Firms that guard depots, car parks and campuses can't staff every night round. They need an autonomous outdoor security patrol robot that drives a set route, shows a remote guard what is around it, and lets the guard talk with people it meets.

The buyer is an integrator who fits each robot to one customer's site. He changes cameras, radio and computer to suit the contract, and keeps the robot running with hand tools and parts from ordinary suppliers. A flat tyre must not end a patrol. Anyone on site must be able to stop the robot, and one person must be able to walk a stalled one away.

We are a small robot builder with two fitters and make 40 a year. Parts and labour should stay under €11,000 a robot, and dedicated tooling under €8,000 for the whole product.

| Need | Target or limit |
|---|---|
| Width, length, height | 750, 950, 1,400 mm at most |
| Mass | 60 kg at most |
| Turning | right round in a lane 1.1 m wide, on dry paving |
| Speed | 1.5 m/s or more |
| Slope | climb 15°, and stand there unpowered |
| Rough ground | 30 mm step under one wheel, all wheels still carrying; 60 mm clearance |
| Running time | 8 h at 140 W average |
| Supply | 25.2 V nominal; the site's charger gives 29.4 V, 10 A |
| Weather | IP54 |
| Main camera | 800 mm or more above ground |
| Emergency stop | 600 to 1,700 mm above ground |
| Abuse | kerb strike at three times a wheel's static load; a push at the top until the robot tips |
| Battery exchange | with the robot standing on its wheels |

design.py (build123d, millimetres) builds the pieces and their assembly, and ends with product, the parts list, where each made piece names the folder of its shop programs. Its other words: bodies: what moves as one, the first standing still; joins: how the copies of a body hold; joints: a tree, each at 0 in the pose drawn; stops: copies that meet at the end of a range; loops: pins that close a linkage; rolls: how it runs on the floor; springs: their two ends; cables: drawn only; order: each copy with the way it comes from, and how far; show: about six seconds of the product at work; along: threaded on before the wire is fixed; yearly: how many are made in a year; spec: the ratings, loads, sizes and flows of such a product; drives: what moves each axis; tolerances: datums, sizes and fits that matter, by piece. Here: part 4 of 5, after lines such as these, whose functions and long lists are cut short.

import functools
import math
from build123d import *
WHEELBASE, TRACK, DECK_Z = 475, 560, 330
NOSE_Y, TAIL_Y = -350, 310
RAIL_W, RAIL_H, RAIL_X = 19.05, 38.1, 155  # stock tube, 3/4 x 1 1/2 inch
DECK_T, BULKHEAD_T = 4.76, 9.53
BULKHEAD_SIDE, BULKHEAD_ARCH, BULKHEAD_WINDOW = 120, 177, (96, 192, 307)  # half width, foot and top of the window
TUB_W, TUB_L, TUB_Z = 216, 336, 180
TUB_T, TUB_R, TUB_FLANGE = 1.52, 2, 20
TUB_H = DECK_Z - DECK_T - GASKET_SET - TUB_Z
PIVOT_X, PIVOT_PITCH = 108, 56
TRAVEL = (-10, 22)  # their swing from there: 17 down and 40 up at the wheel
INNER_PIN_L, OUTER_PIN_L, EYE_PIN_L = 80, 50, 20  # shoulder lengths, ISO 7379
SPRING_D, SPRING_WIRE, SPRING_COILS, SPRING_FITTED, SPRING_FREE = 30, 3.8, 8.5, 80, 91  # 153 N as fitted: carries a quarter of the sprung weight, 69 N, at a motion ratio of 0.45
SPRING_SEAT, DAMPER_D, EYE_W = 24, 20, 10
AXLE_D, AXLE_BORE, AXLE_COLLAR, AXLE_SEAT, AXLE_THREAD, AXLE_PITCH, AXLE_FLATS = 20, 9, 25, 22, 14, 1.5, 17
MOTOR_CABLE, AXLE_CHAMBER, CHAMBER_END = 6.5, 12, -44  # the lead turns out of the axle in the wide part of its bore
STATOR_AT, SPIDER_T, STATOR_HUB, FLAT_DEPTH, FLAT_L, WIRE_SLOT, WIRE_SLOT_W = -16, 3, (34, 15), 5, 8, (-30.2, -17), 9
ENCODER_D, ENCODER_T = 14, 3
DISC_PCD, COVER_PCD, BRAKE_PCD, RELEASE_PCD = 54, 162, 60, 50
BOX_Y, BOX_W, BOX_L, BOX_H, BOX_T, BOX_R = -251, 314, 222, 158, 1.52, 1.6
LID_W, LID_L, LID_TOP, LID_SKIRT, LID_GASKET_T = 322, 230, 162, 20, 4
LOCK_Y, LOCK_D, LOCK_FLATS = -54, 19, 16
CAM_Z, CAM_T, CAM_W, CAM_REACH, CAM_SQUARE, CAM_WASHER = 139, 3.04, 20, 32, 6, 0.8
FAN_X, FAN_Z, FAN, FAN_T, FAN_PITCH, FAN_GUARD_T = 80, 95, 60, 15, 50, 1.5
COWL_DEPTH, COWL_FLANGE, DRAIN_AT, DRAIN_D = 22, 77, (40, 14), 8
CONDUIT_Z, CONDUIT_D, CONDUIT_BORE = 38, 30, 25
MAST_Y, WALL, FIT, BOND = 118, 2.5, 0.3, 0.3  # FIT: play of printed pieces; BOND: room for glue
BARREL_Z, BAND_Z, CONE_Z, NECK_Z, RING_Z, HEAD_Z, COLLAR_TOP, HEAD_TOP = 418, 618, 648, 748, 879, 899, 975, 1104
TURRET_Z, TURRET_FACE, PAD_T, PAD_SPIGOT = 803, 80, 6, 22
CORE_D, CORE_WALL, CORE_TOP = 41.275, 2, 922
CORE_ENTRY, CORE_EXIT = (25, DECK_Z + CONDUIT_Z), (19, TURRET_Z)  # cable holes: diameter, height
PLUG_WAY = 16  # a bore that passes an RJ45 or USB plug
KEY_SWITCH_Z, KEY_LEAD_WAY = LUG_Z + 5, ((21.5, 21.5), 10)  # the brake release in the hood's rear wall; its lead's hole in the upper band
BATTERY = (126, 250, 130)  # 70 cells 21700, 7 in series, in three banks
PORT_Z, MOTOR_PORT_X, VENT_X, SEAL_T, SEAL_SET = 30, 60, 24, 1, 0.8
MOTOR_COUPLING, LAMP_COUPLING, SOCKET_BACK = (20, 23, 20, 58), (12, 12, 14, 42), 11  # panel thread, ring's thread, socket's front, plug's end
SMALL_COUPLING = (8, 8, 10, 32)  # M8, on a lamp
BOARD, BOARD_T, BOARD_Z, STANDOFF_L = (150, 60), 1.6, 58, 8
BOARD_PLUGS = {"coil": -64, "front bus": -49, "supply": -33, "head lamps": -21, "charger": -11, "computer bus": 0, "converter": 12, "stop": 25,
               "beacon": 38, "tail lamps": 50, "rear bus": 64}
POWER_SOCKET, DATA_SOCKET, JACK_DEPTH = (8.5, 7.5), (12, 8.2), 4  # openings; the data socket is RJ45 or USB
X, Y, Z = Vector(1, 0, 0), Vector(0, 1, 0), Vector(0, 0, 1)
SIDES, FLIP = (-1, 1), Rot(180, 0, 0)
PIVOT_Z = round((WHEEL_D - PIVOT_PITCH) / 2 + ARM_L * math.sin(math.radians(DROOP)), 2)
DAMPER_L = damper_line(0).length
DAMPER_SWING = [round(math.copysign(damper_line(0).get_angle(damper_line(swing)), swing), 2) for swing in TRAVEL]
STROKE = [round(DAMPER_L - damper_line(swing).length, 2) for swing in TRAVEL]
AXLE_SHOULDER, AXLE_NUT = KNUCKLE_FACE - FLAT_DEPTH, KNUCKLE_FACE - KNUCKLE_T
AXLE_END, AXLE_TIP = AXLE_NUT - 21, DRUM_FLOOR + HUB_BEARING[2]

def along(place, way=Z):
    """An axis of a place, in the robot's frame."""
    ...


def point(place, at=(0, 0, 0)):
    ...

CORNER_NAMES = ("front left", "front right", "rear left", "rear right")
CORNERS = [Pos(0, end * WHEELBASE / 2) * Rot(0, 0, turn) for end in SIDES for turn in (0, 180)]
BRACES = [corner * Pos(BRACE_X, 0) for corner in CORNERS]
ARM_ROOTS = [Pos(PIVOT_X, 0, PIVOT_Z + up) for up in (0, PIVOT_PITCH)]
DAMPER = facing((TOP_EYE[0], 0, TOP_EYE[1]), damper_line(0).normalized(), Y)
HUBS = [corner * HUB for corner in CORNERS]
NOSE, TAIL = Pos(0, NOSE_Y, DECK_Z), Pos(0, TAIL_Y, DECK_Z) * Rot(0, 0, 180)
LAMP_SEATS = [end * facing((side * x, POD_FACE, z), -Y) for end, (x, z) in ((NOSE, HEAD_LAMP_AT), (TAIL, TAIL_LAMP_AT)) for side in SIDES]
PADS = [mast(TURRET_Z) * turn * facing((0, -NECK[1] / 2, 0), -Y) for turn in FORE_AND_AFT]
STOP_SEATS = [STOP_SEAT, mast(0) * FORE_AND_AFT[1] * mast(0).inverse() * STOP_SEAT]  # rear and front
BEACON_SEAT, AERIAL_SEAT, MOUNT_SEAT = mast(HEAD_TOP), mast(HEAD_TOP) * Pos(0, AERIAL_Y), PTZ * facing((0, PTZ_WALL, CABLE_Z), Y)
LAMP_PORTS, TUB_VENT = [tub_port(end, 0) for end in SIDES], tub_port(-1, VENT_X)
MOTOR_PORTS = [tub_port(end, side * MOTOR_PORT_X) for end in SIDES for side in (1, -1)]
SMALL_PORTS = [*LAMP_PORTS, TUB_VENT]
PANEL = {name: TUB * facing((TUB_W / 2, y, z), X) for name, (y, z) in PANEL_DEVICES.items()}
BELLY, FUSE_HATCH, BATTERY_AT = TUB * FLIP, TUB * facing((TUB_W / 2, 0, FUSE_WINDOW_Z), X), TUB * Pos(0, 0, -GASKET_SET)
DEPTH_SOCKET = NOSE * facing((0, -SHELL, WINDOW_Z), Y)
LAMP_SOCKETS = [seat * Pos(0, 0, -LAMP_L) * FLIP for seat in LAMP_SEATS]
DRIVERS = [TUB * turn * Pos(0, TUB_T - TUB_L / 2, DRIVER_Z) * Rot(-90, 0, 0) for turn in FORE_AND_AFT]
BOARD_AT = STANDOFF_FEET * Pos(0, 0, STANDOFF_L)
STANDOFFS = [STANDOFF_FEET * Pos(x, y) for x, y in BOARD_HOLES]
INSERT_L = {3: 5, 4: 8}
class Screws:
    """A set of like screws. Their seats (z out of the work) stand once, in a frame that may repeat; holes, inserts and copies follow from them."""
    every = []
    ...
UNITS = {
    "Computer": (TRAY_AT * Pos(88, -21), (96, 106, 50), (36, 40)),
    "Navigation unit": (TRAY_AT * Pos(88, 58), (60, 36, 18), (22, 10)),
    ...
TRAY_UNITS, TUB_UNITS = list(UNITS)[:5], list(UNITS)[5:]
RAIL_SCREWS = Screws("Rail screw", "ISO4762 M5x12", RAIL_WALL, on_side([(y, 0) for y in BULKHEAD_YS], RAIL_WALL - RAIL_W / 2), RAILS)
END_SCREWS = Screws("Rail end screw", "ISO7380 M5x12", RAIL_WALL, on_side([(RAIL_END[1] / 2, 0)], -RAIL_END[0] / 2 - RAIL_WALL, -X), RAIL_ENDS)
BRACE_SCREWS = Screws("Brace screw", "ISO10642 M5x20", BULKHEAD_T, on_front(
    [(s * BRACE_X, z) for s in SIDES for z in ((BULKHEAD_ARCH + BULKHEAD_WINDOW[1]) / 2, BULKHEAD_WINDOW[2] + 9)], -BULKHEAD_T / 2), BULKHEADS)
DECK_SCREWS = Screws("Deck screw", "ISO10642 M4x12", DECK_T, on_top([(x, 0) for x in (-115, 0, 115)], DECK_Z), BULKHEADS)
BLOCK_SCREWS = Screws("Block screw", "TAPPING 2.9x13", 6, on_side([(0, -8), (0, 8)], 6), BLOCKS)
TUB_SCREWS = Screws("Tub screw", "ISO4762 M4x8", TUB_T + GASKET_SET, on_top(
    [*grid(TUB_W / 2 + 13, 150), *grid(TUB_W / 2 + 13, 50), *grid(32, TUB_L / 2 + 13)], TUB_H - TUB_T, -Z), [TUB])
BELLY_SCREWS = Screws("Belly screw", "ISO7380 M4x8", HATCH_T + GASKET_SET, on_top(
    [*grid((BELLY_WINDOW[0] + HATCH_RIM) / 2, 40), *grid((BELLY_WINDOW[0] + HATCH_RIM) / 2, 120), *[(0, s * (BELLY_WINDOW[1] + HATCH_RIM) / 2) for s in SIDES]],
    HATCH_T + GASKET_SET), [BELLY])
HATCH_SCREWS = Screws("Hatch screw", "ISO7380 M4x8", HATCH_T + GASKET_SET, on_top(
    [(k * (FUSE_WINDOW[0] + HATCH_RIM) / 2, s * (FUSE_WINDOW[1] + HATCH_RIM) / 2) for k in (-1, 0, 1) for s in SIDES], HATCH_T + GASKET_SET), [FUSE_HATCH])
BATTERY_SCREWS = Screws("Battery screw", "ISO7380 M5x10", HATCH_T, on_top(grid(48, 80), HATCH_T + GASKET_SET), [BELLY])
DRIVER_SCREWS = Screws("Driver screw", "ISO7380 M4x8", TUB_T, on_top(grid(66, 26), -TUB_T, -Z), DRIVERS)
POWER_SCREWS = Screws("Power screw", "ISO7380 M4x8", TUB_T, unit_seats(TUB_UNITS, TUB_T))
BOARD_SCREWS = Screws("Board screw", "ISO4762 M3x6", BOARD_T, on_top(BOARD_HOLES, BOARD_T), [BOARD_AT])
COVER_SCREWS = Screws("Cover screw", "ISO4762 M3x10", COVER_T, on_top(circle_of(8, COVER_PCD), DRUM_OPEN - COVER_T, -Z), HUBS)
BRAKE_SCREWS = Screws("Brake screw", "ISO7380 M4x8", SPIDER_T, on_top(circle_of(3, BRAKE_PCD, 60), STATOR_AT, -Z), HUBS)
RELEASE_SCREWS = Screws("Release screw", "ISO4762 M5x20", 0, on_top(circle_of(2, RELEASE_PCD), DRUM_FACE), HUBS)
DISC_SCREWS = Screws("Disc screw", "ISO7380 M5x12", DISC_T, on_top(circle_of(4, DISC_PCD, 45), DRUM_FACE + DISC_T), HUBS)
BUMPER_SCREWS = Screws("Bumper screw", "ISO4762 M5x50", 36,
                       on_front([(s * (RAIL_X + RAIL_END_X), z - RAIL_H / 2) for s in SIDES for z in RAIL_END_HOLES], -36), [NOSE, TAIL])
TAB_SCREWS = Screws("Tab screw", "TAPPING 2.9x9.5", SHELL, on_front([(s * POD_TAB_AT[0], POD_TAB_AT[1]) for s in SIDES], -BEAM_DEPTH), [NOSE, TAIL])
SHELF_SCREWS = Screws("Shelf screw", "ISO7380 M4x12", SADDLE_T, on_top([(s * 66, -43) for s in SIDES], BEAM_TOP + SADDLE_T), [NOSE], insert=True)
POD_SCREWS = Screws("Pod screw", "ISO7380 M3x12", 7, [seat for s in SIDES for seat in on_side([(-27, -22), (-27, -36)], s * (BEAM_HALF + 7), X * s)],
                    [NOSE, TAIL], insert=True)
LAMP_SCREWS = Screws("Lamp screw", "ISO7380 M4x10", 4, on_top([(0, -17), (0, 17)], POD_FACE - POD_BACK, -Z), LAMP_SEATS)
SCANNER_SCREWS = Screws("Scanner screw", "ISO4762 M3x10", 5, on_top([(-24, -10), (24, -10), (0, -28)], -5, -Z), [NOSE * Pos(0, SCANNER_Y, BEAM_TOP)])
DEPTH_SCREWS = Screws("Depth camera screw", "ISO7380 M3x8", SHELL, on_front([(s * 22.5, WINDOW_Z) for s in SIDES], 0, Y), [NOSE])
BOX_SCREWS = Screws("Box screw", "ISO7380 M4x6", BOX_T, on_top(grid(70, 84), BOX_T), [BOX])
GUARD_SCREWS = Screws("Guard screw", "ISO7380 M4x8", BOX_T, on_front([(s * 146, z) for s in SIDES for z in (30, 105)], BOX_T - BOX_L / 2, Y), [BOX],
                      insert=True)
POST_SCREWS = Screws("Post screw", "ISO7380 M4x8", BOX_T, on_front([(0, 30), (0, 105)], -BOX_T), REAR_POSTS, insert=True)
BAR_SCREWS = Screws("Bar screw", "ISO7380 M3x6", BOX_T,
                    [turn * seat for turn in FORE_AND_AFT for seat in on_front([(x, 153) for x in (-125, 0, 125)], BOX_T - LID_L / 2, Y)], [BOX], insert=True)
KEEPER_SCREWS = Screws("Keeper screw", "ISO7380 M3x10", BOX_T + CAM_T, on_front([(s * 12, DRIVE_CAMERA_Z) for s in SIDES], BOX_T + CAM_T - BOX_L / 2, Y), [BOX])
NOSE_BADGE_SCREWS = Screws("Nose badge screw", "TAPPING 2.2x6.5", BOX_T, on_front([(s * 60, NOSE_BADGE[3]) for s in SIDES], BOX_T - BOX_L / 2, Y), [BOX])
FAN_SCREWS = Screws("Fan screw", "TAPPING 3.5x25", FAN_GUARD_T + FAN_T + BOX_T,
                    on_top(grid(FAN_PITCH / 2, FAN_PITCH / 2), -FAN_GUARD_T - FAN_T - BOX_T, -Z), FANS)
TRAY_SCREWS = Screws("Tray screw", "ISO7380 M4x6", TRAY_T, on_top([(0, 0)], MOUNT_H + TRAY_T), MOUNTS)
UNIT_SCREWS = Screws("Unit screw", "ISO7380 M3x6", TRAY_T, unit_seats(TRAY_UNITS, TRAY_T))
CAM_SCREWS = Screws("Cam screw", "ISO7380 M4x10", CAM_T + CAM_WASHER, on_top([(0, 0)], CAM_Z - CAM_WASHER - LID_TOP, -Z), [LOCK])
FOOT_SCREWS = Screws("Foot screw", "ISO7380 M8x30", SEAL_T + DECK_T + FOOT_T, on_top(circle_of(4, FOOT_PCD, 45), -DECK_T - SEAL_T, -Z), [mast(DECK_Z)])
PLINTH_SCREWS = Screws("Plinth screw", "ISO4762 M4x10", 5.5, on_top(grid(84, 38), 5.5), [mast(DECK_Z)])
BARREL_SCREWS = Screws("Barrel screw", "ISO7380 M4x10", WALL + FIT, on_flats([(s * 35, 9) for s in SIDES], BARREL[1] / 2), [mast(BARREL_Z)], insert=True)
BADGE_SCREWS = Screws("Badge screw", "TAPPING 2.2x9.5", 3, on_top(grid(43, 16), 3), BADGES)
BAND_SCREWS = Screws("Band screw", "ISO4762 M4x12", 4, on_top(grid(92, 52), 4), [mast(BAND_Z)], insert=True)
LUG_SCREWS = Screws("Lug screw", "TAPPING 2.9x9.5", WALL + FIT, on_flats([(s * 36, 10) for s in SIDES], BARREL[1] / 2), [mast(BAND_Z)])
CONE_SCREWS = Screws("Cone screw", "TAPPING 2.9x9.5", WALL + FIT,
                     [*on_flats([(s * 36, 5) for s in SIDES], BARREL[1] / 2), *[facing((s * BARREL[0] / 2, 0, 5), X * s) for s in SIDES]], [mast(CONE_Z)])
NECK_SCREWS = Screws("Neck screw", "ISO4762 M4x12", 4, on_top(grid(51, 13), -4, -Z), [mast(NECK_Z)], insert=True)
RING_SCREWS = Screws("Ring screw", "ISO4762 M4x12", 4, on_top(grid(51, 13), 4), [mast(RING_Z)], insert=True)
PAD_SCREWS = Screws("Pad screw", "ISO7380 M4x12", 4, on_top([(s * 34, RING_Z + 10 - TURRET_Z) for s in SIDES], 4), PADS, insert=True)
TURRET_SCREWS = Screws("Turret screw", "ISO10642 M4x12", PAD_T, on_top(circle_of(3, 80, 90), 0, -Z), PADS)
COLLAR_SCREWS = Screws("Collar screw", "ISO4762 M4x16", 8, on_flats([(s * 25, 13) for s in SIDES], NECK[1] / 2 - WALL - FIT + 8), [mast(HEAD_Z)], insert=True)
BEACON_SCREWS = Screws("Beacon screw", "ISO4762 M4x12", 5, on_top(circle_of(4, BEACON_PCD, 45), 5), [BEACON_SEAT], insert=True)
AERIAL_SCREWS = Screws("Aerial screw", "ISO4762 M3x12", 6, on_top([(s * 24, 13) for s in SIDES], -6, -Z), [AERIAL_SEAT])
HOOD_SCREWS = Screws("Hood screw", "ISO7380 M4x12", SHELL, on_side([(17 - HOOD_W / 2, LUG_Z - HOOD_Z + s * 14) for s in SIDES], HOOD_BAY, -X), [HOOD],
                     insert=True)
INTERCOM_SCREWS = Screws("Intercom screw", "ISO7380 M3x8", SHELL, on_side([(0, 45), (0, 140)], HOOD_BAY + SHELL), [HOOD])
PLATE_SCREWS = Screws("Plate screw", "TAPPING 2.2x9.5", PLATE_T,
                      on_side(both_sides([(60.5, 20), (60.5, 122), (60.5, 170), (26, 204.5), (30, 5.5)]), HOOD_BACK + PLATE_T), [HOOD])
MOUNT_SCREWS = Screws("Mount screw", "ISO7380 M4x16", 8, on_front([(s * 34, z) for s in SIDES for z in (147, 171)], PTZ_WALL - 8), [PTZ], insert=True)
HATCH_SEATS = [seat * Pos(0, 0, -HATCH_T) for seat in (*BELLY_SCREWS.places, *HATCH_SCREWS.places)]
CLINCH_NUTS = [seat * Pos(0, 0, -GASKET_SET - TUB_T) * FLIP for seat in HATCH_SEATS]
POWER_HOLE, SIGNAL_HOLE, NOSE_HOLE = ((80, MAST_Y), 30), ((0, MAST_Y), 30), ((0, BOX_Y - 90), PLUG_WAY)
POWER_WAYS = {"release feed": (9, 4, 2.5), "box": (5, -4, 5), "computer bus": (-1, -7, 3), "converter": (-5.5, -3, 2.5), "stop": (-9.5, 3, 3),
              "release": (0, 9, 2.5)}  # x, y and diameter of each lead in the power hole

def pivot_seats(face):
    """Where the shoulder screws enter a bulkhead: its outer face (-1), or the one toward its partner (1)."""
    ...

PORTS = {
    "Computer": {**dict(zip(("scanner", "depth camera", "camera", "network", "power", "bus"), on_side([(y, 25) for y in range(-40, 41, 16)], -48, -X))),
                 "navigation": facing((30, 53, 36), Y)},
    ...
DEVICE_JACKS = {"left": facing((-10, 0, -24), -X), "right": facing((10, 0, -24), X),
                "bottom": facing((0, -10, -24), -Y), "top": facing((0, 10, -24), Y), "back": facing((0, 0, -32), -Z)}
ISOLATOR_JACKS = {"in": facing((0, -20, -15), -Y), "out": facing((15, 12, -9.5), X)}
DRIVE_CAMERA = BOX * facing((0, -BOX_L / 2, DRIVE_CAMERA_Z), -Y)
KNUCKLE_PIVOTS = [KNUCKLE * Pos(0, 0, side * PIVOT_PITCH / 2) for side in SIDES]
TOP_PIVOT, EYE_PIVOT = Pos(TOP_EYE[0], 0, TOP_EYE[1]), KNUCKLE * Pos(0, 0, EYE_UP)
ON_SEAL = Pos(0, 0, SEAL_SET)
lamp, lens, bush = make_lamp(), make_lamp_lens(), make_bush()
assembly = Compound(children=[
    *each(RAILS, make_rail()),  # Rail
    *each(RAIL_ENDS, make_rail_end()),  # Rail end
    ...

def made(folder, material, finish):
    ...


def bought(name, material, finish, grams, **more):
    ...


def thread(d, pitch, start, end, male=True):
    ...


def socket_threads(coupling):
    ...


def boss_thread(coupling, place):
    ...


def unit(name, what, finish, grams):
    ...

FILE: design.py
def pivot_pattern(face, zone, *bores):
    """A bulkhead's six pivots are machined in one set-up and inspected from that face and the two lower ones; bores are (diameter, depth)."""
    seats = pivot_seats(face)
    on_skin = lambda seat, diameter, depth: point(seat, (diameter / 2, 0, -depth))
    return {"general": "ISO 2768-mK", "datums": [[0, face * BULKHEAD_T / 2, BULKHEAD_ARCH + 5], *[on_skin(seat, *bores[0]) for seat in seats[::3]]],
            "features": [{"at": point(seat, (0, 0, -depth)), "d": diameter, "position": zone} for seat in seats for diameter, depth in bores]}


def shoulder_screw(length):
    return bought(f"shoulder screw ISO 7379 8 x {length} M6, class 12.9, black zinc flake, with locking patch", "alloy steel 42CrMo4", "blackened steel",
                  round(0.39 * length + 7), threads=thread(6, 1, -length, -length - 11))


BLACK, WHITE, ORANGE, GREY = "#18191c plastic", "#f1f1ee plastic", "#f4500f plastic", "#b9bcc0 plastic"
BLACK_COAT, PALE_COAT, AL, AL_SHEET = "#141416 paint", "#cfd4d6 paint", "aluminium 6061-T6", "aluminium 5052-H32"
PRINTED = {
    BLACK: ["Rail block", "Corner seal", "Battery stop", "Front bumper", "Scanner shelf", "Rear bumper", "Lamp pod", "Lamp pod mirrored", "Tail pod", "Tail pod mirrored",
            "Rear post", "Left guard", "Right guard", "Cowl", "Conduit", "Plinth", "Hood"],
    "#38393d plastic": ["Front bar", "Rear bar"],
    WHITE: ["Barrel", "Band web", "Cone", "Neck", "Head", "Collar", "Turret pad", "Flank ring"],
    ORANGE: ["Lower band", "Upper band", "Wheel cap", "Mast badge", "Nose badge"],
    GREY: ["Wheel disc"],
}
DAMPER_UNIT = "oil damper, 136 between eyes, 27 stroke, with bump and rebound rubbers"
BRAKE_UNIT = "spring-applied parking brake 5 N m, 24 V 2 W held, 18 W for 0.2 s to open"
MOTOR_UNIT = "frameless brushless outrunner motor 24 V 150 W, 9 N m, 25 N m peak, with N42SH magnets and Hall sensors"
HUB_BEARING_UNIT, HINGE_UNIT = "sealed ball bearing 6904-2RS, 20 x 37 x 9", "torque hinge insert, 0.75 N m, stainless"
LOCK_UNIT, TURRET_UNIT = "quarter-turn cam lock 19 mm, IP65", "turret camera 4 MP, power over Ethernet 5 W, IP67"
HEAD_LAMP, TAIL_LAMP, BEACON = "LED ring lamp 24 V 5 W, IP67, M8 socket", "LED tail lamp 24 V 2 W, IP67, M8 socket", "LED strobe beacon 24 V 3 W, IP65"
LAMP_THREADS = LAMP_SCREWS.threads() + boss_thread(SMALL_COUPLING, LAMP_SEATS[0].inverse() * LAMP_SOCKETS[0])
CAMERA_UNIT = ("pan and tilt camera 4 MP with a geared stepper motor on each axis, wall arm, infrared lamps, slip ring and home sensors, "
               "power over Ethernet 10 W, IP66")
MOTOR_CONNECTOR, LAMP_CONNECTOR = "M23 hybrid motor connector, 3 x 30 A and 12 signal poles, IP67", "M12 connector, 4 x 4 A, IP67"
BRIGHT_SCREWS = (POD_SCREWS, TAB_SCREWS, SHELF_SCREWS, BLOCK_SCREWS, MOUNT_SCREWS, PAD_SCREWS)  # their heads show bright; the other machine screws are blackened stainless
PIECES = {
    **{name: made(name.lower().replace(" ", "_"), "PA12", finish) for finish, names in PRINTED.items() for name in names},
    "Rail": made("rail", "aluminium 6063-T6", BLACK_COAT),
    "Rail end": made("rail_end", AL, "aluminium"),
    "Bulkhead": made("bulkhead", AL, BLACK_COAT),
    "Inner bulkhead": made("inner_bulkhead", AL, BLACK_COAT),
    "Brace": made("brace", AL, BLACK_COAT),
    "Deck": made("deck", AL, "#b4bcc4 paint"),
    "Tub": made("tub", AL_SHEET, BLACK_COAT),
    "Tub gasket": made("tub_gasket", "foam", "black rubber"),
    "Ring gasket": made("ring_gasket", "foam", "black rubber"),
    "Belly plate": made("belly_plate", AL_SHEET, BLACK_COAT),
    "Belly gasket": made("belly_gasket", "foam", "black rubber"),
    "Battery pad": made("battery_pad", "foam", "black rubber"),
    "Cowl gasket": made("cowl_gasket", "foam", "black rubber"),
    "Barrel gasket": made("barrel_gasket", "foam", "#f4500f rubber"),
    "Fuse hatch": made("fuse_hatch", AL_SHEET, BLACK_COAT),
    "Hatch gasket": made("hatch_gasket", "foam", "black rubber"),
    "Control board": made("control_board", "FR4", "green"),
    "Wishbone": made("wishbone", AL, BLACK_COAT),
    "Knuckle": made("knuckle", AL, BLACK_COAT),
    "Spacer": made("spacer", "acetal (POM)", BLACK),
    "Spring": made("spring", "spring steel", "blackened steel"),
    "Axle": {**made("axle", "stainless steel 420", "stainless steel"), "threads": thread(AXLE_THREAD, AXLE_PITCH, AXLE_END, AXLE_NUT + 1)},  # bar as sold, tempered to 800 MPa
    "Drum": made("drum", AL, BLACK_COAT),
    "Hub cover": made("hub_cover", AL, BLACK_COAT),
    "Tyre": made("tyre", "rubber NR", "#e9e6dc rubber"),
    "Box": made("box", AL_SHEET, PALE_COAT),
    "Lid": made("lid", AL_SHEET, PALE_COAT),
    "Lid gasket": made("lid_gasket", "foam", "black rubber"),
    "Side panel": made("side_panel", "acrylic", "#1c1e24 plastic"),
    "Keeper": made("keeper", "stainless steel 304", "stainless steel"),
    "Lock cam": made("lock_cam", "stainless steel 304", "stainless steel"),
    "Tray": made("tray", AL_SHEET, "aluminium"),
    "Mast foot": made("mast_foot", AL, "aluminium"),
    "Mast core": made("mast_core", AL, "aluminium"),
    "Hood plate": made("hood_plate", "acrylic", WHITE),
    "Battery": bought("lithium-ion battery 25.2 V 50 Ah, NMC 7S10P, with protection board, thermistor, polarised 50 A socket and four blind inserts",
                      "ABS V0", "#2456a6 plastic", 6500, threads=BATTERY_SCREWS.threads(BATTERY_AT)),
    "Motor driver": bought("dual brushless servo driver 24 V, 2 x 15 A, 30 A peak, RS-485, torque-off input, two brake outputs with release input",
                           "aluminium 6063-T6", "dark grey paint", 420, threads=DRIVER_SCREWS.threads()),
    "Main fuse": unit("Main fuse", "battery fuse holder: MIDI fuse 50 A, and blade fuse 15 A for the charger", BLACK, 65),
    "Fuse block": unit("Fuse block", "blade fuse block with minus bus: 40 A, 10 A and two of 5 A", BLACK, 95),
    "Contactor": unit("Contactor", "contactor 70 A, coil 24 V 2 W, on a base with a minus terminal and a 2 A blade fuse in its load-side tap", BLACK, 115),
    "Brake chopper": unit("Brake chopper", "brake chopper with its resistor, clamps at 31 V, 20 W, 600 W for 1 s", "aluminium", 90),
    "Computer": unit("Computer", "fanless computer 12 V 25 W", "dark grey paint", 550),
    "Navigation unit": unit("Navigation unit", "satellite receiver with inertial unit, 5 V 1 W", "#b02020 paint", 50),
    "Network switch": unit("Network switch", "power-over-Ethernet switch, 12 V 30 W", "dark grey paint", 260),
    "Converter": unit("Converter", "DC-DC converter 24 V to 12 V 10 A, four fused outputs, isolated remote-off input", "aluminium", 150),
    "Router": unit("Router", "LTE router 12 V 4 W", "grey paint", 110),
    "Standoff": {"bought": f"STANDOFF M3x{STANDOFF_L}"},
    "Clinch nut": {"bought": "CLINCH M4"},
    "Gland seal": bought("sealing washer 12 x 16 x 1", "rubber NBR", "black rubber", 0.1),
    "Socket seal": bought("sealing washer 20 x 25 x 1", "rubber NBR", "black rubber", 0.2),
    "Panel seal": bought("sealing washer 22 x 28 x 1", "rubber EPDM", "black rubber", 0.3),
    "Foot seal": bought("bonded sealing washer M8", "stainless steel 304", "stainless steel", 0.7),
    "Lock seal": bought("sealing washer 19 x 27 x 1", "rubber EPDM", "black rubber", 0.3),
    "Motor socket": bought(f"{MOTOR_CONNECTOR}, panel socket", "PA6-GF30", BLACK, 28, threads=socket_threads(MOTOR_COUPLING)),
    "Lamp socket": bought(f"{LAMP_CONNECTOR}, panel socket", "brass C360", "nickel", 14, threads=socket_threads(LAMP_COUPLING)),
    "Motor plug": bought(f"{MOTOR_CONNECTOR}, plug for cable of 6 to 8", "PA6-GF30", BLACK, 42, threads=thread(MOTOR_COUPLING[1], 1, 4, MOTOR_COUPLING[2], False)),
    **{name: bought(what, "PA6", BLACK, grams, threads=thread(coupling[1], 1, 4, coupling[2], False)) for name, what, coupling, grams in (
        ("Lamp plug", f"{LAMP_CONNECTOR}, moulded plug of a Y-lead", LAMP_COUPLING, 12),
        ("Lamp lead plug", "M8 connector, 3 x 3 A, IP67, moulded plug of a Y-lead", SMALL_COUPLING, 5),
        ("Depth camera plug", "M12 data connector, X-coded, IP67, moulded plug", LAMP_COUPLING, 12))},
    "Battery plug": bought("polarised two-pole battery plug 50 A, angled", "PA6", "#e0b400 plastic", 18),
    "Socket nut": bought("lock nut M20 x 1.5", "brass C360", "nickel", 6, threads=thread(MOTOR_COUPLING[0], 1.5, 0, 4, False)),
    "Limiter": bought("spacer 4.3 x 8 x 2", "stainless steel 304", "stainless steel", 0.6),
    **{name: bought("ribbed blanking plug for a 9.5 mm hole", "LDPE", BLACK, 0.4) for name in ("Rail plug", "Bumper plug")},
    "Gland nut": {"bought": "ISO4035 M12x1.5"},
    "Vent nut": {"bought": "ISO4035 M12x1.5"},
    "Axle nut": {"bought": "ISO10511 M14x1.5"},
    "Cam washer": {"bought": "ISO7089 M4"},
    "Axle washer": {"bought": "ISO7089 M14"},
    "Foot washer": {"bought": "ISO7089 M8"},
    "Foot nut": {"bought": "ISO7040 M8"},
    "Hinge pin": bought(HINGE_UNIT, "stainless steel 420", "stainless steel", 6),
    "Hinge sleeve": bought(HINGE_UNIT, "stainless steel 304", "stainless steel", 3),
    "Encoder magnet": bought("disc magnet 6 x 3, N35H, magnetised across its diameter", "neodymium", "nickel", 0.6),
    "Cover O-ring": {"bought": "ORING 152x2"},
    "Hub bearing inner": bought(HUB_BEARING_UNIT, "bearing steel 100Cr6", "steel", 12),
    "Hub bearing outer": bought(HUB_BEARING_UNIT, "bearing steel 100Cr6", "steel", 25),
    "Wave spring": bought("wave spring washer 20.2 x 25 x 0.3, 1.6 high when free, 60 N as fitted", "spring steel", "blackened steel", 0.4),
    **{name: bought("flanged polymer bush 8 x 10 x 10", "acetal (POM)", "dark grey plastic", 0.6) for name in ("Wishbone bush", "Knuckle bush")},
    "Inner pivot": shoulder_screw(INNER_PIN_L),
    "Outer pivot": shoulder_screw(OUTER_PIN_L),
    "Damper pivot": shoulder_screw(EYE_PIN_L),
    "Damper body": bought(DAMPER_UNIT, AL, BLACK_COAT, 55, threads=thread(DAMPER_D, 1, 12, 34)),
    "Damper rod": bought(DAMPER_UNIT, "steel C45", "blackened steel", 50),
    "Preload ring": bought("preload ring M20 x 1", AL, BLACK_COAT, 8, threads=thread(DAMPER_D, 1, 0, -6, False)),
    "Key": bought("parallel key DIN 6885 A 6 x 6 x 14", "steel C45", "steel", 4),
    "Cable seal": bought(f"cable seal for a {AXLE_BORE} mm bore and cable of 6.5 to 7", "rubber NBR", "black rubber", 0.4),
    "Slot grommet": bought(f"oval grommet for a {WIRE_SLOT_W} x 13 mm slot", "silicone", "black rubber", 0.3),
    "Stator": bought(MOTOR_UNIT, "electrical steel M400-50A", "copper", 1470),
    "Rotor": bought(MOTOR_UNIT, "mild steel S235", "zinc steel", 520),
    "Encoder": bought("magnetic encoder module, 4096 counts, 5 V", "FR4", "green plastic", 1),
    "Brake body": bought(BRAKE_UNIT, "mild steel S235", "zinc steel", 440, threads=BRAKE_SCREWS.threads()),
    "Brake disc": bought(BRAKE_UNIT, "mild steel S235", "blackened steel", 70),
    "Shaft seal": bought("radial shaft seal 20 x 35 x 7", "rubber NBR", "black rubber", 7),
    "Head lamp": bought(HEAD_LAMP, "aluminium A380", "white paint", 85, threads=LAMP_THREADS),
    "Head lamp lens": bought(HEAD_LAMP, "PC", "chrome", 12),
    "Tail lamp": bought(TAIL_LAMP, "aluminium A380", BLACK_COAT, 70, threads=LAMP_THREADS),
    "Tail lamp lens": bought(TAIL_LAMP, "PC", "#b01818 plastic", 12),
    "Laser scanner": bought("laser scanner, 360 degrees, 5 V 2 W, IP65", "PC", "#101012 plastic", 190, threads=SCANNER_SCREWS.threads()),
    "Depth camera": bought("sealed stereo depth camera 5 V 2 W, IP67, M12 socket", AL, "dark grey paint", 130,
                           threads=DEPTH_SCREWS.threads() + boss_thread(LAMP_COUPLING, NOSE.inverse() * DEPTH_SOCKET)),
    "Driving camera": bought("wide-angle camera 5 V 1 W, IP67", AL, BLACK_COAT, 80, threads=KEEPER_SCREWS.threads(DRIVE_CAMERA)),
    "Isolator": bought("battery isolator switch 50 A, M22, IP66", "PA6", BLACK, 60, threads=thread(22, 1, -TUB_T - SEAL_SET, 8)),
    "Stop button": bought("emergency stop button, latching, three break contacts, M22, IP66", "PA6", "#c81818 plastic", 40, threads=thread(22, 1, 0, -16)),
    "Charging socket": bought("charging socket 29.4 V 10 A, touch-proof, with cap and a pilot contact that the plug opens, M22, IP67", "PA6", BLACK, 25,
                              threads=thread(22, 1, 0, -16)),
    "Release key switch": bought("key switch 24 V 5 A, two latching positions, key trapped when on, one make and one break contact, M22, IP66", "PA6", BLACK, 40,
                                 threads=thread(22, 1, 0, -16)),
    "Panel nut": bought("panel nut M22 x 1", "brass C360", "nickel", 6, threads=thread(22, 1, 0, 4, False)),
    "Lock body": bought(LOCK_UNIT, "zinc", "chrome", 28, threads=thread(LOCK_D, 1, 0, -18)),
    "Lock plug": bought(LOCK_UNIT, "zinc", "chrome", 16, threads=thread(4, 0.7, CAM_Z - LID_TOP, CAM_Z - LID_TOP + 12, False)),
    "Lock nut": bought("lock nut M19 x 1", "brass C360", "nickel", 5, threads=thread(LOCK_D, 1, 0, 4, False)),
    "Grommet": bought(f"slit grommet for a {PLUG_WAY} mm hole", "rubber EPDM", "black rubber", 1.5),
    **{f"{name} grommet": bought(f"membrane grommet for a {hole[1]} mm hole", "rubber EPDM", "black rubber", 3)
       for name, hole in (("Power", POWER_HOLE), ("Signal", SIGNAL_HOLE))},
    **{f"{name} sleeve": bought(f"cable sleeve for a {hole[0]} mm hole", "rubber EPDM", "black rubber", 1)
       for name, hole in (("Entry", CORE_ENTRY), ("Exit", CORE_EXIT))},
    "Drain valve": bought(f"duckbill drain valve for an {DRAIN_D} mm hole", "silicone", "black rubber", 0.4),
    "Filter mat": bought("filter mat 40 x 16 x 6", "foam", "black rubber", 0.2),
    "Fan": bought("fan 60 x 15, 12 V 1 W", "PBT-GF30", BLACK, 32),
    "Fan guard": bought("wire finger guard, 60 mm", "stainless steel 304", "chrome", 8),
    "Rubber mount": bought("rubber mount 15 x 10, M4 stud and socket", "rubber NR", "black rubber", 6, threads=thread(4, 0.7, 0, -6) + TRAY_SCREWS.threads()),
    "Turret camera": bought(TURRET_UNIT, "aluminium A380", "#111114 paint", 380, threads=TURRET_SCREWS.threads(PADS[0] * Pos(0, 0, PAD_T), slice(3))),
    "Turret glass": bought(TURRET_UNIT, "glass", "clear", 2),
    "Beacon base": bought(BEACON, "ABS", BLACK, 70),
    "Beacon lamp": bought(BEACON, "FR4", "chrome", 20),
    "Beacon lens": bought(BEACON, "PC", "#1028d0 plastic", 70),
    "Aerial": bought("combined aerial, satellite and LTE, 5 V", "ASA", BLACK, 90, threads=AERIAL_SCREWS.threads()),
    "Intercom": bought("video intercom with loudspeaker, power over Ethernet 6 W", "PC", "#24252a plastic", 180, threads=INTERCOM_SCREWS.threads()),
    **{name: bought("membrane vent M12", "PA6", finish, 3, threads=thread(12, 1.5, 0, -10)) for name, finish in (("Vent", ORANGE), ("Tub vent", BLACK))},
    "Camera housing": bought(CAMERA_UNIT, "ASA", WHITE, 440),
    "Yoke": bought(CAMERA_UNIT, "ASA", BLACK, 180),
    "Ball": bought(CAMERA_UNIT, "ASA", "#0c0c10 plastic", 160),
    "Camera glass": bought(CAMERA_UNIT, "glass", "clear", 2),
    "Infrared lamp": bought(CAMERA_UNIT, "PC", "#c8c8cc plastic", 1),
    **{screws.name: {"bought": screws.size, **({"finish": "stainless steel"} if screws in BRIGHT_SCREWS else {})} for screws in Screws.every},

    **{screws.insert_name: {"bought": f"INSERT M{screws.d:g}x{INSERT_L[screws.d]}"} for screws in Screws.every if screws.insert},
}


# ---- Bodies, joints and order of assembly
def copies(name, count, first=0):
    return [f"{name}-{first + k + 1}" for k in range(count)]


def put(names, way=None, travel=None):
    step = {"put": [names] if isinstance(names, str) else names}
    return step if way is None else {**step, "from": list(way), "travel": travel}


def bench(name, steps, way, travel):
    """Built aside, then put in as one."""
    return [{"group": name, "steps": steps}, put("@" + name, way, travel)]


def with_inserts(name, steps, way, travel):
    return bench(name.lower(), [put(name), *steps], way, travel)


def hinge(name, on, moves, place, axis, **more):
    return {"name": name, "type": "hinge", "on": on, "moves": moves, "at": point(place), "axis": along(place, axis), **more}


def corner(k):
    """All that the product's lists say of one wheel and its suspension."""
    name, frame, hub = CORNER_NAMES[k], CORNERS[k], HUBS[k]
    one, some = lambda piece: f"{piece}-{k + 1}", lambda piece, count: copies(piece, count, k * count)
    lower, upper, knuckle, wheel, damper, plunger = (f"{name} {part}" for part in ("lower arm", "upper arm", "knuckle", "wheel", "damper", "damper rod"))
    arms, arm_bushes, knuckle_bushes, outer_pins = some("Wishbone", 2), some("Wishbone bush", 4), some("Knuckle bush", 4), some("Outer pivot", 2)
    inners, outers, inner_pins, spacers = some("Hub bearing inner", 2), some("Hub bearing outer", 2), some("Inner pivot", 3), some("Spacer", 2)
    brake, grommets = [one("Brake body"), one("Brake disc")], some("Slot grommet", 2)
    out, inward, fore, aft = (along(frame, way) for way in (X, -X, -Y, Y))
    up_damper, to_bumper = along(frame * DAMPER, -Z), Y * SIDES[k // 2]
    bushes = lambda names: [put(names[::2], fore, 12), put(names[1::2], aft, 12)]
    return {
        "bodies": {
            lower: [arms[0], *arm_bushes[:2], outer_pins[0]],
            upper: [arms[1], *arm_bushes[2:], outer_pins[1]],
            knuckle: [*map(one, ("Knuckle", "Damper pivot", "Axle", "Axle washer", "Axle nut", "Key", "Cable seal", "Stator", "Encoder", "Wave spring")),
                      *knuckle_bushes, *inners, *grommets, brake[0], *BRAKE_SCREWS.names(k)],
            wheel: [*map(one, ("Drum", "Hub cover", "Rotor", "Encoder magnet", "Cover O-ring", "Shaft seal", "Tyre", "Wheel disc", "Wheel cap")),
                    *outers, brake[1], *COVER_SCREWS.names(k), *DISC_SCREWS.names(k), *RELEASE_SCREWS.names(k)],
            damper: [*map(one, ("Damper body", "Preload ring", "Spring")), *spacers],
            plunger: [one("Damper rod")],
        },
        "joins": [*[[bush, arms[i // 2], "press"] for i, bush in enumerate(arm_bushes)], *[[bush, one("Knuckle"), "press"] for bush in knuckle_bushes],
                  *[[part, one("Axle"), "press"] for part in (one("Cable seal"), *grommets)], *[[spacer, one("Damper body"), "press"] for spacer in spacers],
                  *[[one(part), one("Axle"), "glue"] for part in ("Stator", "Encoder")],
                  [outers[0], one("Hub cover"), "press"], [outers[1], one("Drum"), "press"], [one("Shaft seal"), one("Hub cover"), "press"],
                  [one("Rotor"), one("Drum"), "glue"], [one("Encoder magnet"), one("Drum"), "glue"], [one("Wheel cap"), one("Wheel disc"), "snap"]],
        # A wheel droops below the others only where the ground falls away under it
        "joints": [hinge(f"{name} suspension", "frame", lower, frame * ARM_ROOTS[0], -Y, range=list(TRAVEL), holds_by="load"),
                   hinge(f"{name} upper pivot", "frame", upper, frame * ARM_ROOTS[1], -Y, range=list(TRAVEL)),
                   hinge(f"{name} knuckle pivot", lower, knuckle, frame * KNUCKLE_PIVOTS[0], -Y, range=[-TRAVEL[1], -TRAVEL[0]]),
                   hinge(f"{name} damper pivot", "frame", damper, frame * TOP_PIVOT, -Y, range=DAMPER_SWING),
                   {"name": f"{name} stroke", "type": "slide", "on": damper, "moves": plunger, "at": point(frame * DAMPER, (0, 0, DAMPER_L / 2)),
                    "axis": up_damper, "range": STROKE},
                   hinge(wheel, knuckle, wheel, Pos(hub.position), X)],
        "loops": [{"between": [body, knuckle], "at": point(frame * pivot), "axis": [0, 1, 0]}
                  for body, pivot in ((upper, KNUCKLE_PIVOTS[1]), (plunger, EYE_PIVOT))],
        "stops": [{"joint": f"{name} suspension", "at": at, "between": [one("Damper rod"), one("Damper body")]} for at in TRAVEL],
        "springs": [{"copy": one("Spring"), "from": [damper, point(frame * DAMPER, (0, 0, SPRING_SEAT))],
                     "to": [plunger, point(frame * DAMPER, (0, 0, SPRING_SEAT + SPRING_FITTED))]}],
        "drives": [{"joint": wheel, "by": [one("Stator"), one("Rotor")], "rated": 9, "peak": 25, "speed": 790, "brake": True}],
        "order": [
            *bench(lower, [put(arms[0]), *bushes(arm_bushes[:2])], out, 40), put(inner_pins[0], to_bumper, 95),
            *bench(upper, [put(arms[1]), *bushes(arm_bushes[2:])], out, 40), put(inner_pins[1], to_bumper, 95),
            *bench(f"{name} strut", [put([one("Damper body"), one("Damper rod")]), put(one("Spring"), up_damper, 115),
                                     put(one("Preload ring"), up_damper, 35), *bushes(spacers)], out, 130), put(inner_pins[2], to_bumper, 95),
            *bench(f"{name} hub", [
                put(one("Axle")), put(one("Cable seal"), inward, 14), put(grommets[0], along(hub, Y), 12), put(grommets[1], along(hub, -Y), 12),
                put(one("Key"), along(hub, Y), 8),
                *bench(f"{name} stator", [put(one("Stator")), put(brake, out, 25), *BRAKE_SCREWS.steps(k)], out, 50), put(one("Encoder"), out, 6),
                *bench(f"{name} drum", [put(one("Drum")), put(one("Encoder magnet"), inward, 58), put([inners[1], outers[1]], inward, 55)], out, 55),
                put(one("Rotor"), inward, 115), put(one("Wave spring"), inward, 75),
                *bench(f"{name} cover", [put(one("Hub cover")), put([inners[0], outers[0]], out, 20), put(one("Shaft seal"), inward, 10),
                                         put(one("Cover O-ring"), out, 8)], inward, 85),
                *COVER_SCREWS.steps(k), *RELEASE_SCREWS.steps(k),
                *bench(knuckle, [put(one("Knuckle")), *bushes(knuckle_bushes)], inward, 50), put(one("Axle washer"), inward, 24),
                put(one("Axle nut"), inward, 22)], out, 60),
            *[put(pin, fore, 65) for pin in (*outer_pins, one("Damper pivot"))],
            put(one("Tyre"), out, 80), put(one("Wheel disc"), out, 20), *DISC_SCREWS.steps(k), put(one("Wheel cap"), out, 16)],
    }


def of_corners(key):
    return [entry for k in range(4) for entry in CORNER_LISTS[k][key]]


def bumper_steps(k, pods, lamp):
    """Inserts, pods and lamps of the front (0) or rear (1) bumper."""
    end, steps = (NOSE, TAIL)[k], POD_SCREWS.steps(k, inserts=True)
    for i, pod in enumerate((f"{pods} mirrored-1", f"{pods}-1")):
        steps += bench(pod.lower(), [put(pod), put([f"{lamp}-{i + 1}", f"{lamp} lens-{i + 1}"], along(end, -Y), 35), *LAMP_SCREWS.steps(2 * k + i),
                                     put(f"Lamp lead plug-{2 * k + i + 1}", along(end, Y), 12)], -Z, 60)
    return steps + POD_SCREWS.steps(k) + TAB_SCREWS.steps(k)


def port_steps(name, places, way, travel):
    """Fittings of the tub's front and rear wall, from outside (way 1) or inside (-1)."""
    return [put([copy for copy, place in zip(copies(name, len(places)), places) if along(place)[1] == end], Y * end * way, travel) for end in SIDES]


def rail_end_steps(k):
    return [put(f"Rail end-{2 * k + 1}", -Y, 26), put(f"Rail end-{2 * k + 2}", Y, 26), *END_SCREWS.steps(2 * k), *END_SCREWS.steps(2 * k + 1)]


def cross_frame(k):
    """The front (0) or rear (1) pair of bulkheads with their braces."""
    ahead, behind = (f"Bulkhead-{k + 1}", f"Inner bulkhead-{k + 1}")[::-SIDES[k]]
    return bench(f"cross frame {k + 1}", [put(ahead), put(copies("Brace", 2, 2 * k), Y, 10), *BRACE_SCREWS.steps(2 * k),
                                          put(behind, Y, 10), *BRACE_SCREWS.steps(2 * k + 1)], -X, 20)


CORNER_LISTS = [corner(k) for k in range(4)]
FIRST, SECOND = slice(2), slice(2, None)
BELLY_NUTS, HATCH_NUTS, FLANGE_LIMITERS = len(BELLY_SCREWS.seats), len(HATCH_SCREWS.seats), len(TUB_SCREWS.seats)
TUB_STEPS = [
    put("Tub-1"), put(copies("Clinch nut", BELLY_NUTS), Z, 10), put(copies("Clinch nut", HATCH_NUTS, BELLY_NUTS), -X, 10),
    put(copies("Corner seal", 4), Z, 145), put([f"{name}-1" for name in TUB_UNITS], Z, 150), *POWER_SCREWS.steps(),
    put(copies("Standoff", len(STANDOFFS)), -X, 12), put("Control board-1", X, 30), *BOARD_SCREWS.steps(beyond=25),
    *port_steps("Gland seal", SMALL_PORTS, 1, 4), *port_steps("Lamp socket", LAMP_PORTS, 1, 14), put("Tub vent-1", -Y, 12),
    *port_steps("Gland nut", SMALL_PORTS, -1, 12),
    *port_steps("Socket seal", MOTOR_PORTS, 1, 4), *port_steps("Motor socket", MOTOR_PORTS, 1, 14), *port_steps("Socket nut", MOTOR_PORTS, -1, 12),
    *bench("isolator", [put("Isolator-1"), put("Panel seal-1", X, 24)], -X, 24), put("Panel seal-6", X, 22), put("Panel nut-1", X, 22),
    put("Panel seal-2", X, 4), put("Charging socket-1", X, 36), put("Panel nut-2", -X, 34),
    put(copies("Motor driver", 2), Z, 130), *DRIVER_SCREWS.steps(), put("Tub gasket-1", Z, 10), put(copies("Limiter", FLANGE_LIMITERS), Z, 10)]
# The battery goes in and out while the robot stands on its wheels
BATTERY_STEPS = [
    {"group": "battery", "steps": [put("Belly plate-1"), put("Belly gasket-1", Z, 10), put(copies("Limiter", BELLY_NUTS, FLANGE_LIMITERS), Z, 10),
                                   put("Battery-1", Z, 10), *BATTERY_SCREWS.steps()]},
    {"put": ["@battery"], "path": [[0, 0, 10 - TUB_Z], [0, TAIL_Y + 210, 0]]}, *BELLY_SCREWS.steps(), put("Battery plug-1", X, 70),
    {"group": "fuse hatch", "steps": [put("Fuse hatch-1"), put("Hatch gasket-1", -X, 10), put(copies("Limiter", HATCH_NUTS, FLANGE_LIMITERS + BELLY_NUTS), -X, 10)]},
    {"put": ["@fuse hatch"], "path": [[20, 0, 0], [0, 0, -20], [TRACK / 2, 0, 0]]}, *HATCH_SCREWS.steps()]
BOX_STEPS = [
    put("Box-1"), put("Grommet-1", -Y, 6), put("Grommet-2", Z, 6),
    *[step for k in range(2) for step in with_inserts(f"Rear post-{k + 1}", POST_SCREWS.steps(k, inserts=True), Y, 20)], *POST_SCREWS.steps(),
    *with_inserts("Right guard-1", GUARD_SCREWS.steps(only=FIRST, inserts=True), -Y, 30),
    *with_inserts("Left guard-1", GUARD_SCREWS.steps(only=SECOND, inserts=True), -Y, 30),
    *GUARD_SCREWS.steps(), *bench("driving camera", [put("Driving camera-1"), put("Ring gasket-6", Y, 6)], -Y, 20),
    put("Nose badge-1", -Y, 20), put("Keeper-1", Y, 20),
    {"put": KEEPER_SCREWS.names(), "path": [[0, 50, 0], [0, 0, 70]]}, *NOSE_BADGE_SCREWS.steps(),
    *[step for k in (1, 2) for step in bench(f"cowl {k}", [put(f"Cowl-{k}"), put(f"Filter mat-{k}", -Y, 22), put(f"Cowl gasket-{k}", -Y, 6)], Y, 20)],
    put(copies("Fan", 2), -Y, 20), put(copies("Fan guard", 2), -Y, 20), *FAN_SCREWS.steps(), put("Side panel-1", -X, 15)]
LID_STEPS = [
    put("Lid-1"), *with_inserts("Front bar-1", BAR_SCREWS.steps(only=slice(3), inserts=True), -Y, 35),
    *with_inserts("Rear bar-1", BAR_SCREWS.steps(only=slice(3, None), inserts=True), Y, 20),
    *BAR_SCREWS.steps(), put("Lid gasket-1", -Z, 30), put("Lock seal-1", Z, 5), put(["Lock body-1", "Lock plug-1"], Z, 30), put("Lock nut-1", -Z, 25),
    put("Lock cam-1", -Z, 10), put("Cam washer-1", -Z, 10), *CAM_SCREWS.steps()]
PTZ_PARTS = ["Camera housing-1", "Yoke-1", "Ball-1", "Camera glass-1", *copies("Infrared lamp", 2)]
OVER_CORE = CORE_TOP + 10
ORDER = [
    put("Rail-1"), *rail_end_steps(0), *[step for k in range(2) for step in cross_frame(k)], *RAIL_SCREWS.steps(0, beyond=RAIL_W),
    *bench("right rail", [put("Rail-2"), *rail_end_steps(1)], -X, 20), *RAIL_SCREWS.steps(1, beyond=RAIL_W),
    put(copies("Rail plug", 4), X, 8), put(copies("Rail plug", 4, 4), -X, 8), put("Deck-1", Z, 20), *DECK_SCREWS.steps(),
    put(["Power grommet-1", "Signal grommet-1"], Z, 8),
    put("Rail block-1", X, 30), put("Rail block-2", -X, 30), *BLOCK_SCREWS.steps(), put("Flank ring-1", -X, 10),
    *bench("core", [put("Mast foot-1"), put("Mast core-1", Z, 20), put("Entry sleeve-1", -Y, 12)], Z, 20),
    put(copies("Foot seal", 4), -Z, 5), *FOOT_SCREWS.steps(), put(copies("Foot washer", 4), Z, 18), put(copies("Foot nut", 4), Z, 18),
    put(copies("Battery stop", 4), -Z, 10), put(copies("Battery pad", 4), -Z, 10),
    *of_corners("order"),
    *bench("tub", TUB_STEPS, -Z, 230), *TUB_SCREWS.steps(beyond=TUB_H + 10), *port_steps("Motor plug", MOTOR_PORTS, 1, 20),
    *port_steps("Lamp plug", LAMP_PORTS, 1, 14),
    *with_inserts("Plinth-1", BARREL_SCREWS.steps(inserts=True), Z, OVER_CORE - DECK_Z), *PLINTH_SCREWS.steps(),
    *bench("conduit", [put("Conduit-1"), put("Ring gasket-1", -Y, 10), put("Ring gasket-2", Y, 10)], -Y, 10),
    *bench("box", BOX_STEPS, -Y, 260), *BOX_SCREWS.steps(), put(["Drain valve-1", *copies("Rubber mount", 4)], Z, 170),
    *bench("tray", [put("Tray-1"), put([f"{name}-1" for name in TRAY_UNITS], Z, 20), *UNIT_SCREWS.steps()], Z, 170), *TRAY_SCREWS.steps(),
    *bench("nose", [put("Front bumper-1"), put("Depth camera-1", -Y, 55), *DEPTH_SCREWS.steps(), put("Depth camera plug-1", Y, 14),
                    *SHELF_SCREWS.steps(inserts=True),
                    *bench("scanner", [put("Scanner shelf-1"), put("Laser scanner-1", Z, 20), *SCANNER_SCREWS.steps()], Z, 25), *SHELF_SCREWS.steps(),
                    *bumper_steps(0, "Lamp pod", "Head lamp")], -Y, 100),
    *bench("tail", [put("Rear bumper-1"), *bumper_steps(1, "Tail pod", "Tail lamp")], Y, 30),
    *BUMPER_SCREWS.steps(beyond=20), put(copies("Bumper plug", 4), -Y, 8), put(copies("Bumper plug", 4, 4), Y, 8),
    *bench("lid", LID_STEPS, Z, 40), *[put([f"Hinge pin-{k + 1}", f"Hinge sleeve-{k + 1}"], X * side, 24) for k, side in enumerate(SIDES)],
    put("Barrel gasket-1", Z, OVER_CORE - BARREL_Z),
    *with_inserts("Barrel-1", [*BAND_SCREWS.steps(inserts=True), put("Mast badge-1", -Y, 10), put("Mast badge-2", Y, 10), *BADGE_SCREWS.steps()], Z,
                  OVER_CORE - BARREL_Z),
    *BARREL_SCREWS.steps(), put("Band web-1", Z, OVER_CORE - BAND_Z), *BAND_SCREWS.steps(), put("Lower band-1", Z, OVER_CORE - BAND_Z), *LUG_SCREWS.steps(),
    put("Exit sleeve-1", -Y, 6), put("Exit sleeve-2", Y, 6),
    *with_inserts("Neck-1", [*NECK_SCREWS.steps(inserts=True), *RING_SCREWS.steps(inserts=True), put("Cone-1", -Z, 10), *NECK_SCREWS.steps(beyond=100),
                             *[step for k, seat in enumerate(STOP_SEATS) for step in (
                                 put(f"Panel seal-{k + 4}", along(seat), 16), put(f"Stop button-{k + 1}", along(seat), 48),
                                 put(f"Panel nut-{k + 4}", along(seat, -Z), 32))]], Z, OVER_CORE - CONE_Z), *CONE_SCREWS.steps(),
    *with_inserts("Upper band-1", [*PAD_SCREWS.steps(inserts=True), *COLLAR_SCREWS.steps(inserts=True)], Z, OVER_CORE - RING_Z), *RING_SCREWS.steps(),
    *[step for k in range(2) for step in bench(f"turret {k + 1}",
                                               [put(f"Turret pad-{k + 1}"), put([f"Turret camera-{k + 1}", f"Turret glass-{k + 1}"], along(PADS[k]), 10),
                                                *TURRET_SCREWS.steps(k)], along(PADS[k]), 15)],
    *PAD_SCREWS.steps(),
    *with_inserts("Head-1", [*MOUNT_SCREWS.steps(inserts=True), *BEACON_SCREWS.steps(inserts=True), put(copies("Ring gasket", 2, 2), Z, 6),
                             put("Aerial-1", Z, 10), *AERIAL_SCREWS.steps(),
                             *with_inserts("Collar-1", HOOD_SCREWS.steps(inserts=True), -Z, 85)], Z, 35),
    *COLLAR_SCREWS.steps(), *bench("pan and tilt camera", [put(PTZ_PARTS), put("Ring gasket-5", Y, 6)], -Y, 130), *MOUNT_SCREWS.steps(),
    put(["Beacon base-1", "Beacon lamp-1", "Beacon lens-1"], Z, 30), *BEACON_SCREWS.steps(),
    *bench("hood", [put("Hood-1"), put("Intercom-1", -X, 100), *INTERCOM_SCREWS.steps(),
                    put("Panel seal-3", Y, 4), put("Release key switch-1", Y, 36), put("Panel nut-3", -Y, 34)], -X, 60), *HOOD_SCREWS.steps(),
    *bench("hood plate", [put("Hood plate-1"), put("Vent-1", X, 15), put("Vent nut-1", -X, 12)], X, 20), *PLATE_SCREWS.steps(), *BATTERY_STEPS]


def set_in(screws, hosts):
    """Heat-set inserts, shared out evenly among their pieces."""
    names = screws.names(inserts=True)
    return [[name, hosts[k * len(hosts) // len(names)], "press"] for k, name in enumerate(names)]


JOINS = [
    *of_corners("joins"), ["Mast core-1", "Mast foot-1", "weld"],  # TIG fillet
    *[[part, "Tub-1", "press"] for part in (*copies("Standoff", len(STANDOFFS)), *copies("Clinch nut", len(CLINCH_NUTS)))],
    *[join for k in (1, 2) for join in ([f"Hinge pin-{k}", "Rear bar-1", "glue"], [f"Hinge sleeve-{k}", f"Rear post-{k}", "glue"])],
    *[[plug, f"Rail-{k // 4 + 1}", "press"] for k, plug in enumerate(copies("Rail plug", 8))],
    *[[plug, ("Front bumper-1", "Rear bumper-1")[k // 4], "press"] for k, plug in enumerate(copies("Bumper plug", 8))],
    *[[seal, "Tub-1", "glue"] for seal in copies("Corner seal", 4)], *[[f"Filter mat-{k}", f"Cowl-{k}", "glue"] for k in (1, 2)],
    *[[f"{name} grommet-1", "Deck-1", "press"] for name in ("Power", "Signal")],
    *[[sleeve, "Mast core-1", "press"] for sleeve in ("Entry sleeve-1", *copies("Exit sleeve", 2))],
    *[[stop, "Deck-1", "glue"] for stop in copies("Battery stop", 4)], ["Battery plug-1", "Battery-1", "press"], ["Drain valve-1", "Box-1", "press"],
    # Self-adhesive foam, and foam tape under the panel
    *[[f"Battery pad-{k}", f"Battery stop-{k}", "glue"] for k in range(1, 5)], *[[f"Cowl gasket-{k}", f"Cowl-{k}", "glue"] for k in (1, 2)],
    ["Belly gasket-1", "Belly plate-1", "glue"], ["Hatch gasket-1", "Fuse hatch-1", "glue"], ["Lid gasket-1", "Lid-1", "glue"], ["Side panel-1", "Box-1", "glue"],
    ["Flank ring-1", "Rail block-2", "glue"], *set_in(POD_SCREWS, ["Front bumper-1", "Rear bumper-1"]), *set_in(SHELF_SCREWS, ["Front bumper-1"]),
    *set_in(GUARD_SCREWS, ["Right guard-1", "Left guard-1"]),
    *set_in(POST_SCREWS, copies("Rear post", 2)), *set_in(BAR_SCREWS, ["Front bar-1", "Rear bar-1"]), *set_in(BARREL_SCREWS, ["Plinth-1"]),
    *set_in(BAND_SCREWS, ["Barrel-1"]),
    *set_in(NECK_SCREWS, ["Neck-1"]), *set_in(RING_SCREWS, ["Neck-1"]), *set_in(PAD_SCREWS, ["Upper band-1"]), *set_in(COLLAR_SCREWS, ["Upper band-1"]),
    *set_in(BEACON_SCREWS, ["Head-1"]),
    *set_in(MOUNT_SCREWS, ["Head-1"]), *set_in(HOOD_SCREWS, ["Collar-1"])]


# ---- Cables
def cable(d, colour, *corners, bend=3.3):
    """A cable through corners, each a point on the frame or (body, point), bent at every one to a radius of bend diameters."""
    bodies, points = zip(*[(c[0], Vector(c[1])) if len(c) == 2 else ("frame", Vector(c)) for c in map(tuple, corners)])
    ways = [(b - a).normalized() for a, b in zip(points, points[1:])]
    through = [(bodies[0], points[0], ways[0])]
    for body, at, before, after in zip(bodies[1:], points[1:], ways, ways[1:]):
        half, radius = math.radians(before.get_angle(after)) / 2, bend * d
        if half < 0.01:
            through.append((body, at, after))
            continue
        leg, crown = radius * math.tan(half), at + (after - before).normalized() * radius * (1 / math.cos(half) - 1)
        through += [(body, at - before * leg, before), *[(body, crown, (before + after).normalized())] * (half > 0.3), (body, at + after * leg, after)]
    through.append((bodies[-1], points[-1], ways[-1]))
    return {"d": d, "finish": f"{colour} rubber", "through": [[body, [round(v, 2) for v in at], [round(v, 4) for v in way]] for body, at, way in through]}


def plug(name, port, lead, place=None):
    """The floor of a unit's socket, and a corner straight in front of it."""
    socket = (place or UNITS[name][0]) * PORTS[name][port]
    return [point(socket, (0, 0, 1)), point(socket, (0, 0, 1 + lead))]


def riser(start, z):
    """From a plug that points up or down, to the height z."""
    return [start, [*start[:2], z]]


def up_from(name, port, z):
    return riser(plug(name, port, 0)[0], z)


def board_plug(name, z):
    return riser(point(BOARD_AT, (BOARD_PLUGS[name], BOARD[1] / 2 - 3, BOARD_T + 3)), z)


def jack(place, lead):
    """The floor of a sunk socket, and a corner straight in front of it."""
    return [point(place, (0, 0, out - JACK_DEPTH)) for out in (0, lead)]


def device_jack(seat, port, lead, aside=0):
    """The socket of a panel device; aside parts the leads that share its plug."""
    return jack(seat * ON_SEAL * DEVICE_JACKS[port] * Pos(aside, 0), lead)


def isolator_jack(port):
    return jack(PANEL["Isolator"] * ISOLATOR_JACKS[port], 0)[0]


def charger_lead(aside, z):
    return riser(device_jack(PANEL["Charging socket"], "top", 0, aside)[0], z)


def down_to(start, name, port):
    """Level from start, then down into a socket on top of a unit."""
    return [start, *up_from(name, port, start[2])[::-1]]


def to_computer(port, x):
    """Across the box's aisle, from x into a socket of the computer."""
    socket = plug("Computer", port, 0)[0]
    return [[x, *socket[1:]], socket]


def down_to_computer(port, x, z):
    return [(x, to_computer(port, x)[0][1], z), *to_computer(port, x)]


def driver_plug(k, what, side, lead):
    """A socket of the front (0) or rear (1) driver, on that side of the robot."""
    return plug("Driver", (what, side * SIDES[1 - k]), lead, DRIVERS[k])


def on(body, place, *points):
    return [(body, point(place, at)) for at in points]


def link(d, colour, start, end):
    return cable(d, colour, *start, *end[::-1])


LOW, HIGH, LANE_Z, LID_SIDE = TUB_Z + PORT_Z, TUB_Z + TUB_H - 5.5, DECK_Z + CONDUIT_Z, DECK_Z + 70  # heights at which cables cross
BUS_Z, RELEASE_Z = (driver_plug(0, what, 1, 0)[0][2] for what in ("bus", "release"))
BOX_END, BESIDE_BATTERY, PAST_BATTERY = BOX_Y + BOX_L / 2 - 22, -BATTERY[0] / 2 - 4, BATTERY[1] / 2 + 8


def coupled(place, coupling, lead, aside=0):
    """Inside a round plug's tail, and a corner straight behind it."""
    return [point(place, (aside, 0, coupling[3] + out)) for out in (-12, lead)]


def lamp_cables(k, name, y):
    """From the board round the battery to the socket in the tub's front (0) or rear (1) wall, and the Y-lead from there, which parts at y, to both lamps."""
    end, port, z = SIDES[k], LAMP_PORTS[k] * ON_SEAL, RELEASE_Z + 6
    leads = [cable(3, "black", *board_plug(name, z), (BESIDE_BATTERY, end * 70, z), (BESIDE_BATTERY, end * 102, z), (BESIDE_BATTERY, end * 102, LOW),
                   (BESIDE_BATTERY, end * PAST_BATTERY, LOW), (0, end * PAST_BATTERY, LOW), point(port, (0, 0, -SOCKET_BACK)))]
    for socket in LAMP_SOCKETS[2 * k:2 * k + 2]:
        side, (x, _, height) = math.copysign(1, socket.position.X), socket.position
        leads.append(cable(3, "black", *coupled(port, LAMP_COUPLING, 12, 1.55 * side), (12 * side, y, height - 8), (x, y, height),
                           coupled(socket, SMALL_COUPLING, 0)[0]))
    return leads


def power_way(name, *heights):
    """Points of a lead's upright way through the power hole."""
    (x, y), (dx, dy, _) = POWER_HOLE[0], POWER_WAYS[name]
    return [(x + dx, y + dy, z) for z in heights]


def over_battery(name, y):
    """From the board over the battery, which it leaves at y, and along the left bay to the power hole."""
    foot = power_way(name, HIGH)[0]
    return [*board_plug(name, HIGH), (foot[0], y, HIGH), foot]


def into_box(name, dx, dz):
    """From the power hole through the plinth and the conduit."""
    top, y = power_way(name, LANE_Z + dz)[0], MAST_Y - 68 - dz
    return [top, (top[0], y, LANE_Z + dz), (dx, y, LANE_Z + dz), (dx, BOX_END, LANE_Z + dz)]


def to_stop_button(name, x, y, *end):
    """From the power hole up the barrel, through the band's web at x, y from the mast's axis."""
    return [*power_way(name, BARREL_Z), (x, MAST_Y + y, BAND_Z - 30), (x, MAST_Y + y, CONE_Z), *end]


def up_the_mast(start, dx, dz, x, y, z):
    """From a socket in the box through the conduit, and up the core at x, y from its axis to the height z."""
    return [start, (dx, *start[1:]), (dx, BOX_END, LANE_Z + dz), (dx, MAST_Y + y, LANE_Z + dz), (x, MAST_Y + y, z)]


def wheel_cables(k):
    """Motor cable with its Hall, encoder and brake cores, parted by the plug on the tub, behind which they run without jacket and screen; and the leads inside the hub."""
    side, hub, port = round(along(CORNERS[k], X)[0]), HUBS[k], MOTOR_PORTS[k] * ON_SEAL
    knuckle, slot, (tail, turn) = f"{CORNER_NAMES[k]} knuckle", WIRE_SLOT[1] - 3.4, coupled(port, MOTOR_COUPLING, 20)
    aside = (MOTOR_CABLE - AXLE_BORE) / 2
    return [cable(MOTOR_CABLE, "black", *on(knuckle, hub, (0, 48, slot), (0, aside, slot), (0, aside, CHAMBER_END - 6), (0, 0, AXLE_END + 14), (0, 0, AXLE_END - 12)),
                  (*turn[:2], PIVOT_Z + PIVOT_PITCH / 2), turn, tail, bend=3),
            cable(5, "black", point(port, (0, 0, -SOCKET_BACK)), *riser(driver_plug(k // 2, "motor", side, 0)[0], LOW)[::-1]),
            cable(1.5, "black", *on(knuckle, hub, (0, 0, AXLE_TIP - ENCODER_T), (0, 0, slot + 1.3), (0, -48, slot + 1.3))),
            cable(1.5, "black", *on(knuckle, hub, (48, 0, slot), (BRAKE_PCD / 2, 0, slot), (BRAKE_PCD / 2, 0, STATOR_AT + SPIDER_T)))]


def fan_lead(side, fan, colour, pole):
    x, y, z = plug("Converter", "fans", 0)[0]
    return link(1.5, colour, riser([x + 2 * side, y + 1.5 * pole, z], DECK_Z + FAN_Z + pole), [point(fan, (side * (FAN / 2 + lead), pole, -9)) for lead in (0, 20)])


def to_aerial(x):
    """From the top of the core through the head's shelf."""
    return [point(AERIAL_SEAT, at) for at in ((x, 70, -15), (x, 0, -15), (x, 0, JACK_DEPTH))]


SWITCH = {port: plug("Network switch", port, 0)[0] for port in PORTS["Network switch"]}
DEPTH_Y, DEPTH_LEAD, LOOP_Z = NOSE_HOLE[0][1], coupled(DEPTH_SOCKET, LAMP_COUPLING, 12), TUB_Z + 116
KEY_LEAD = (KEY_LEAD_WAY[0][0], MAST_Y + KEY_LEAD_WAY[0][1])
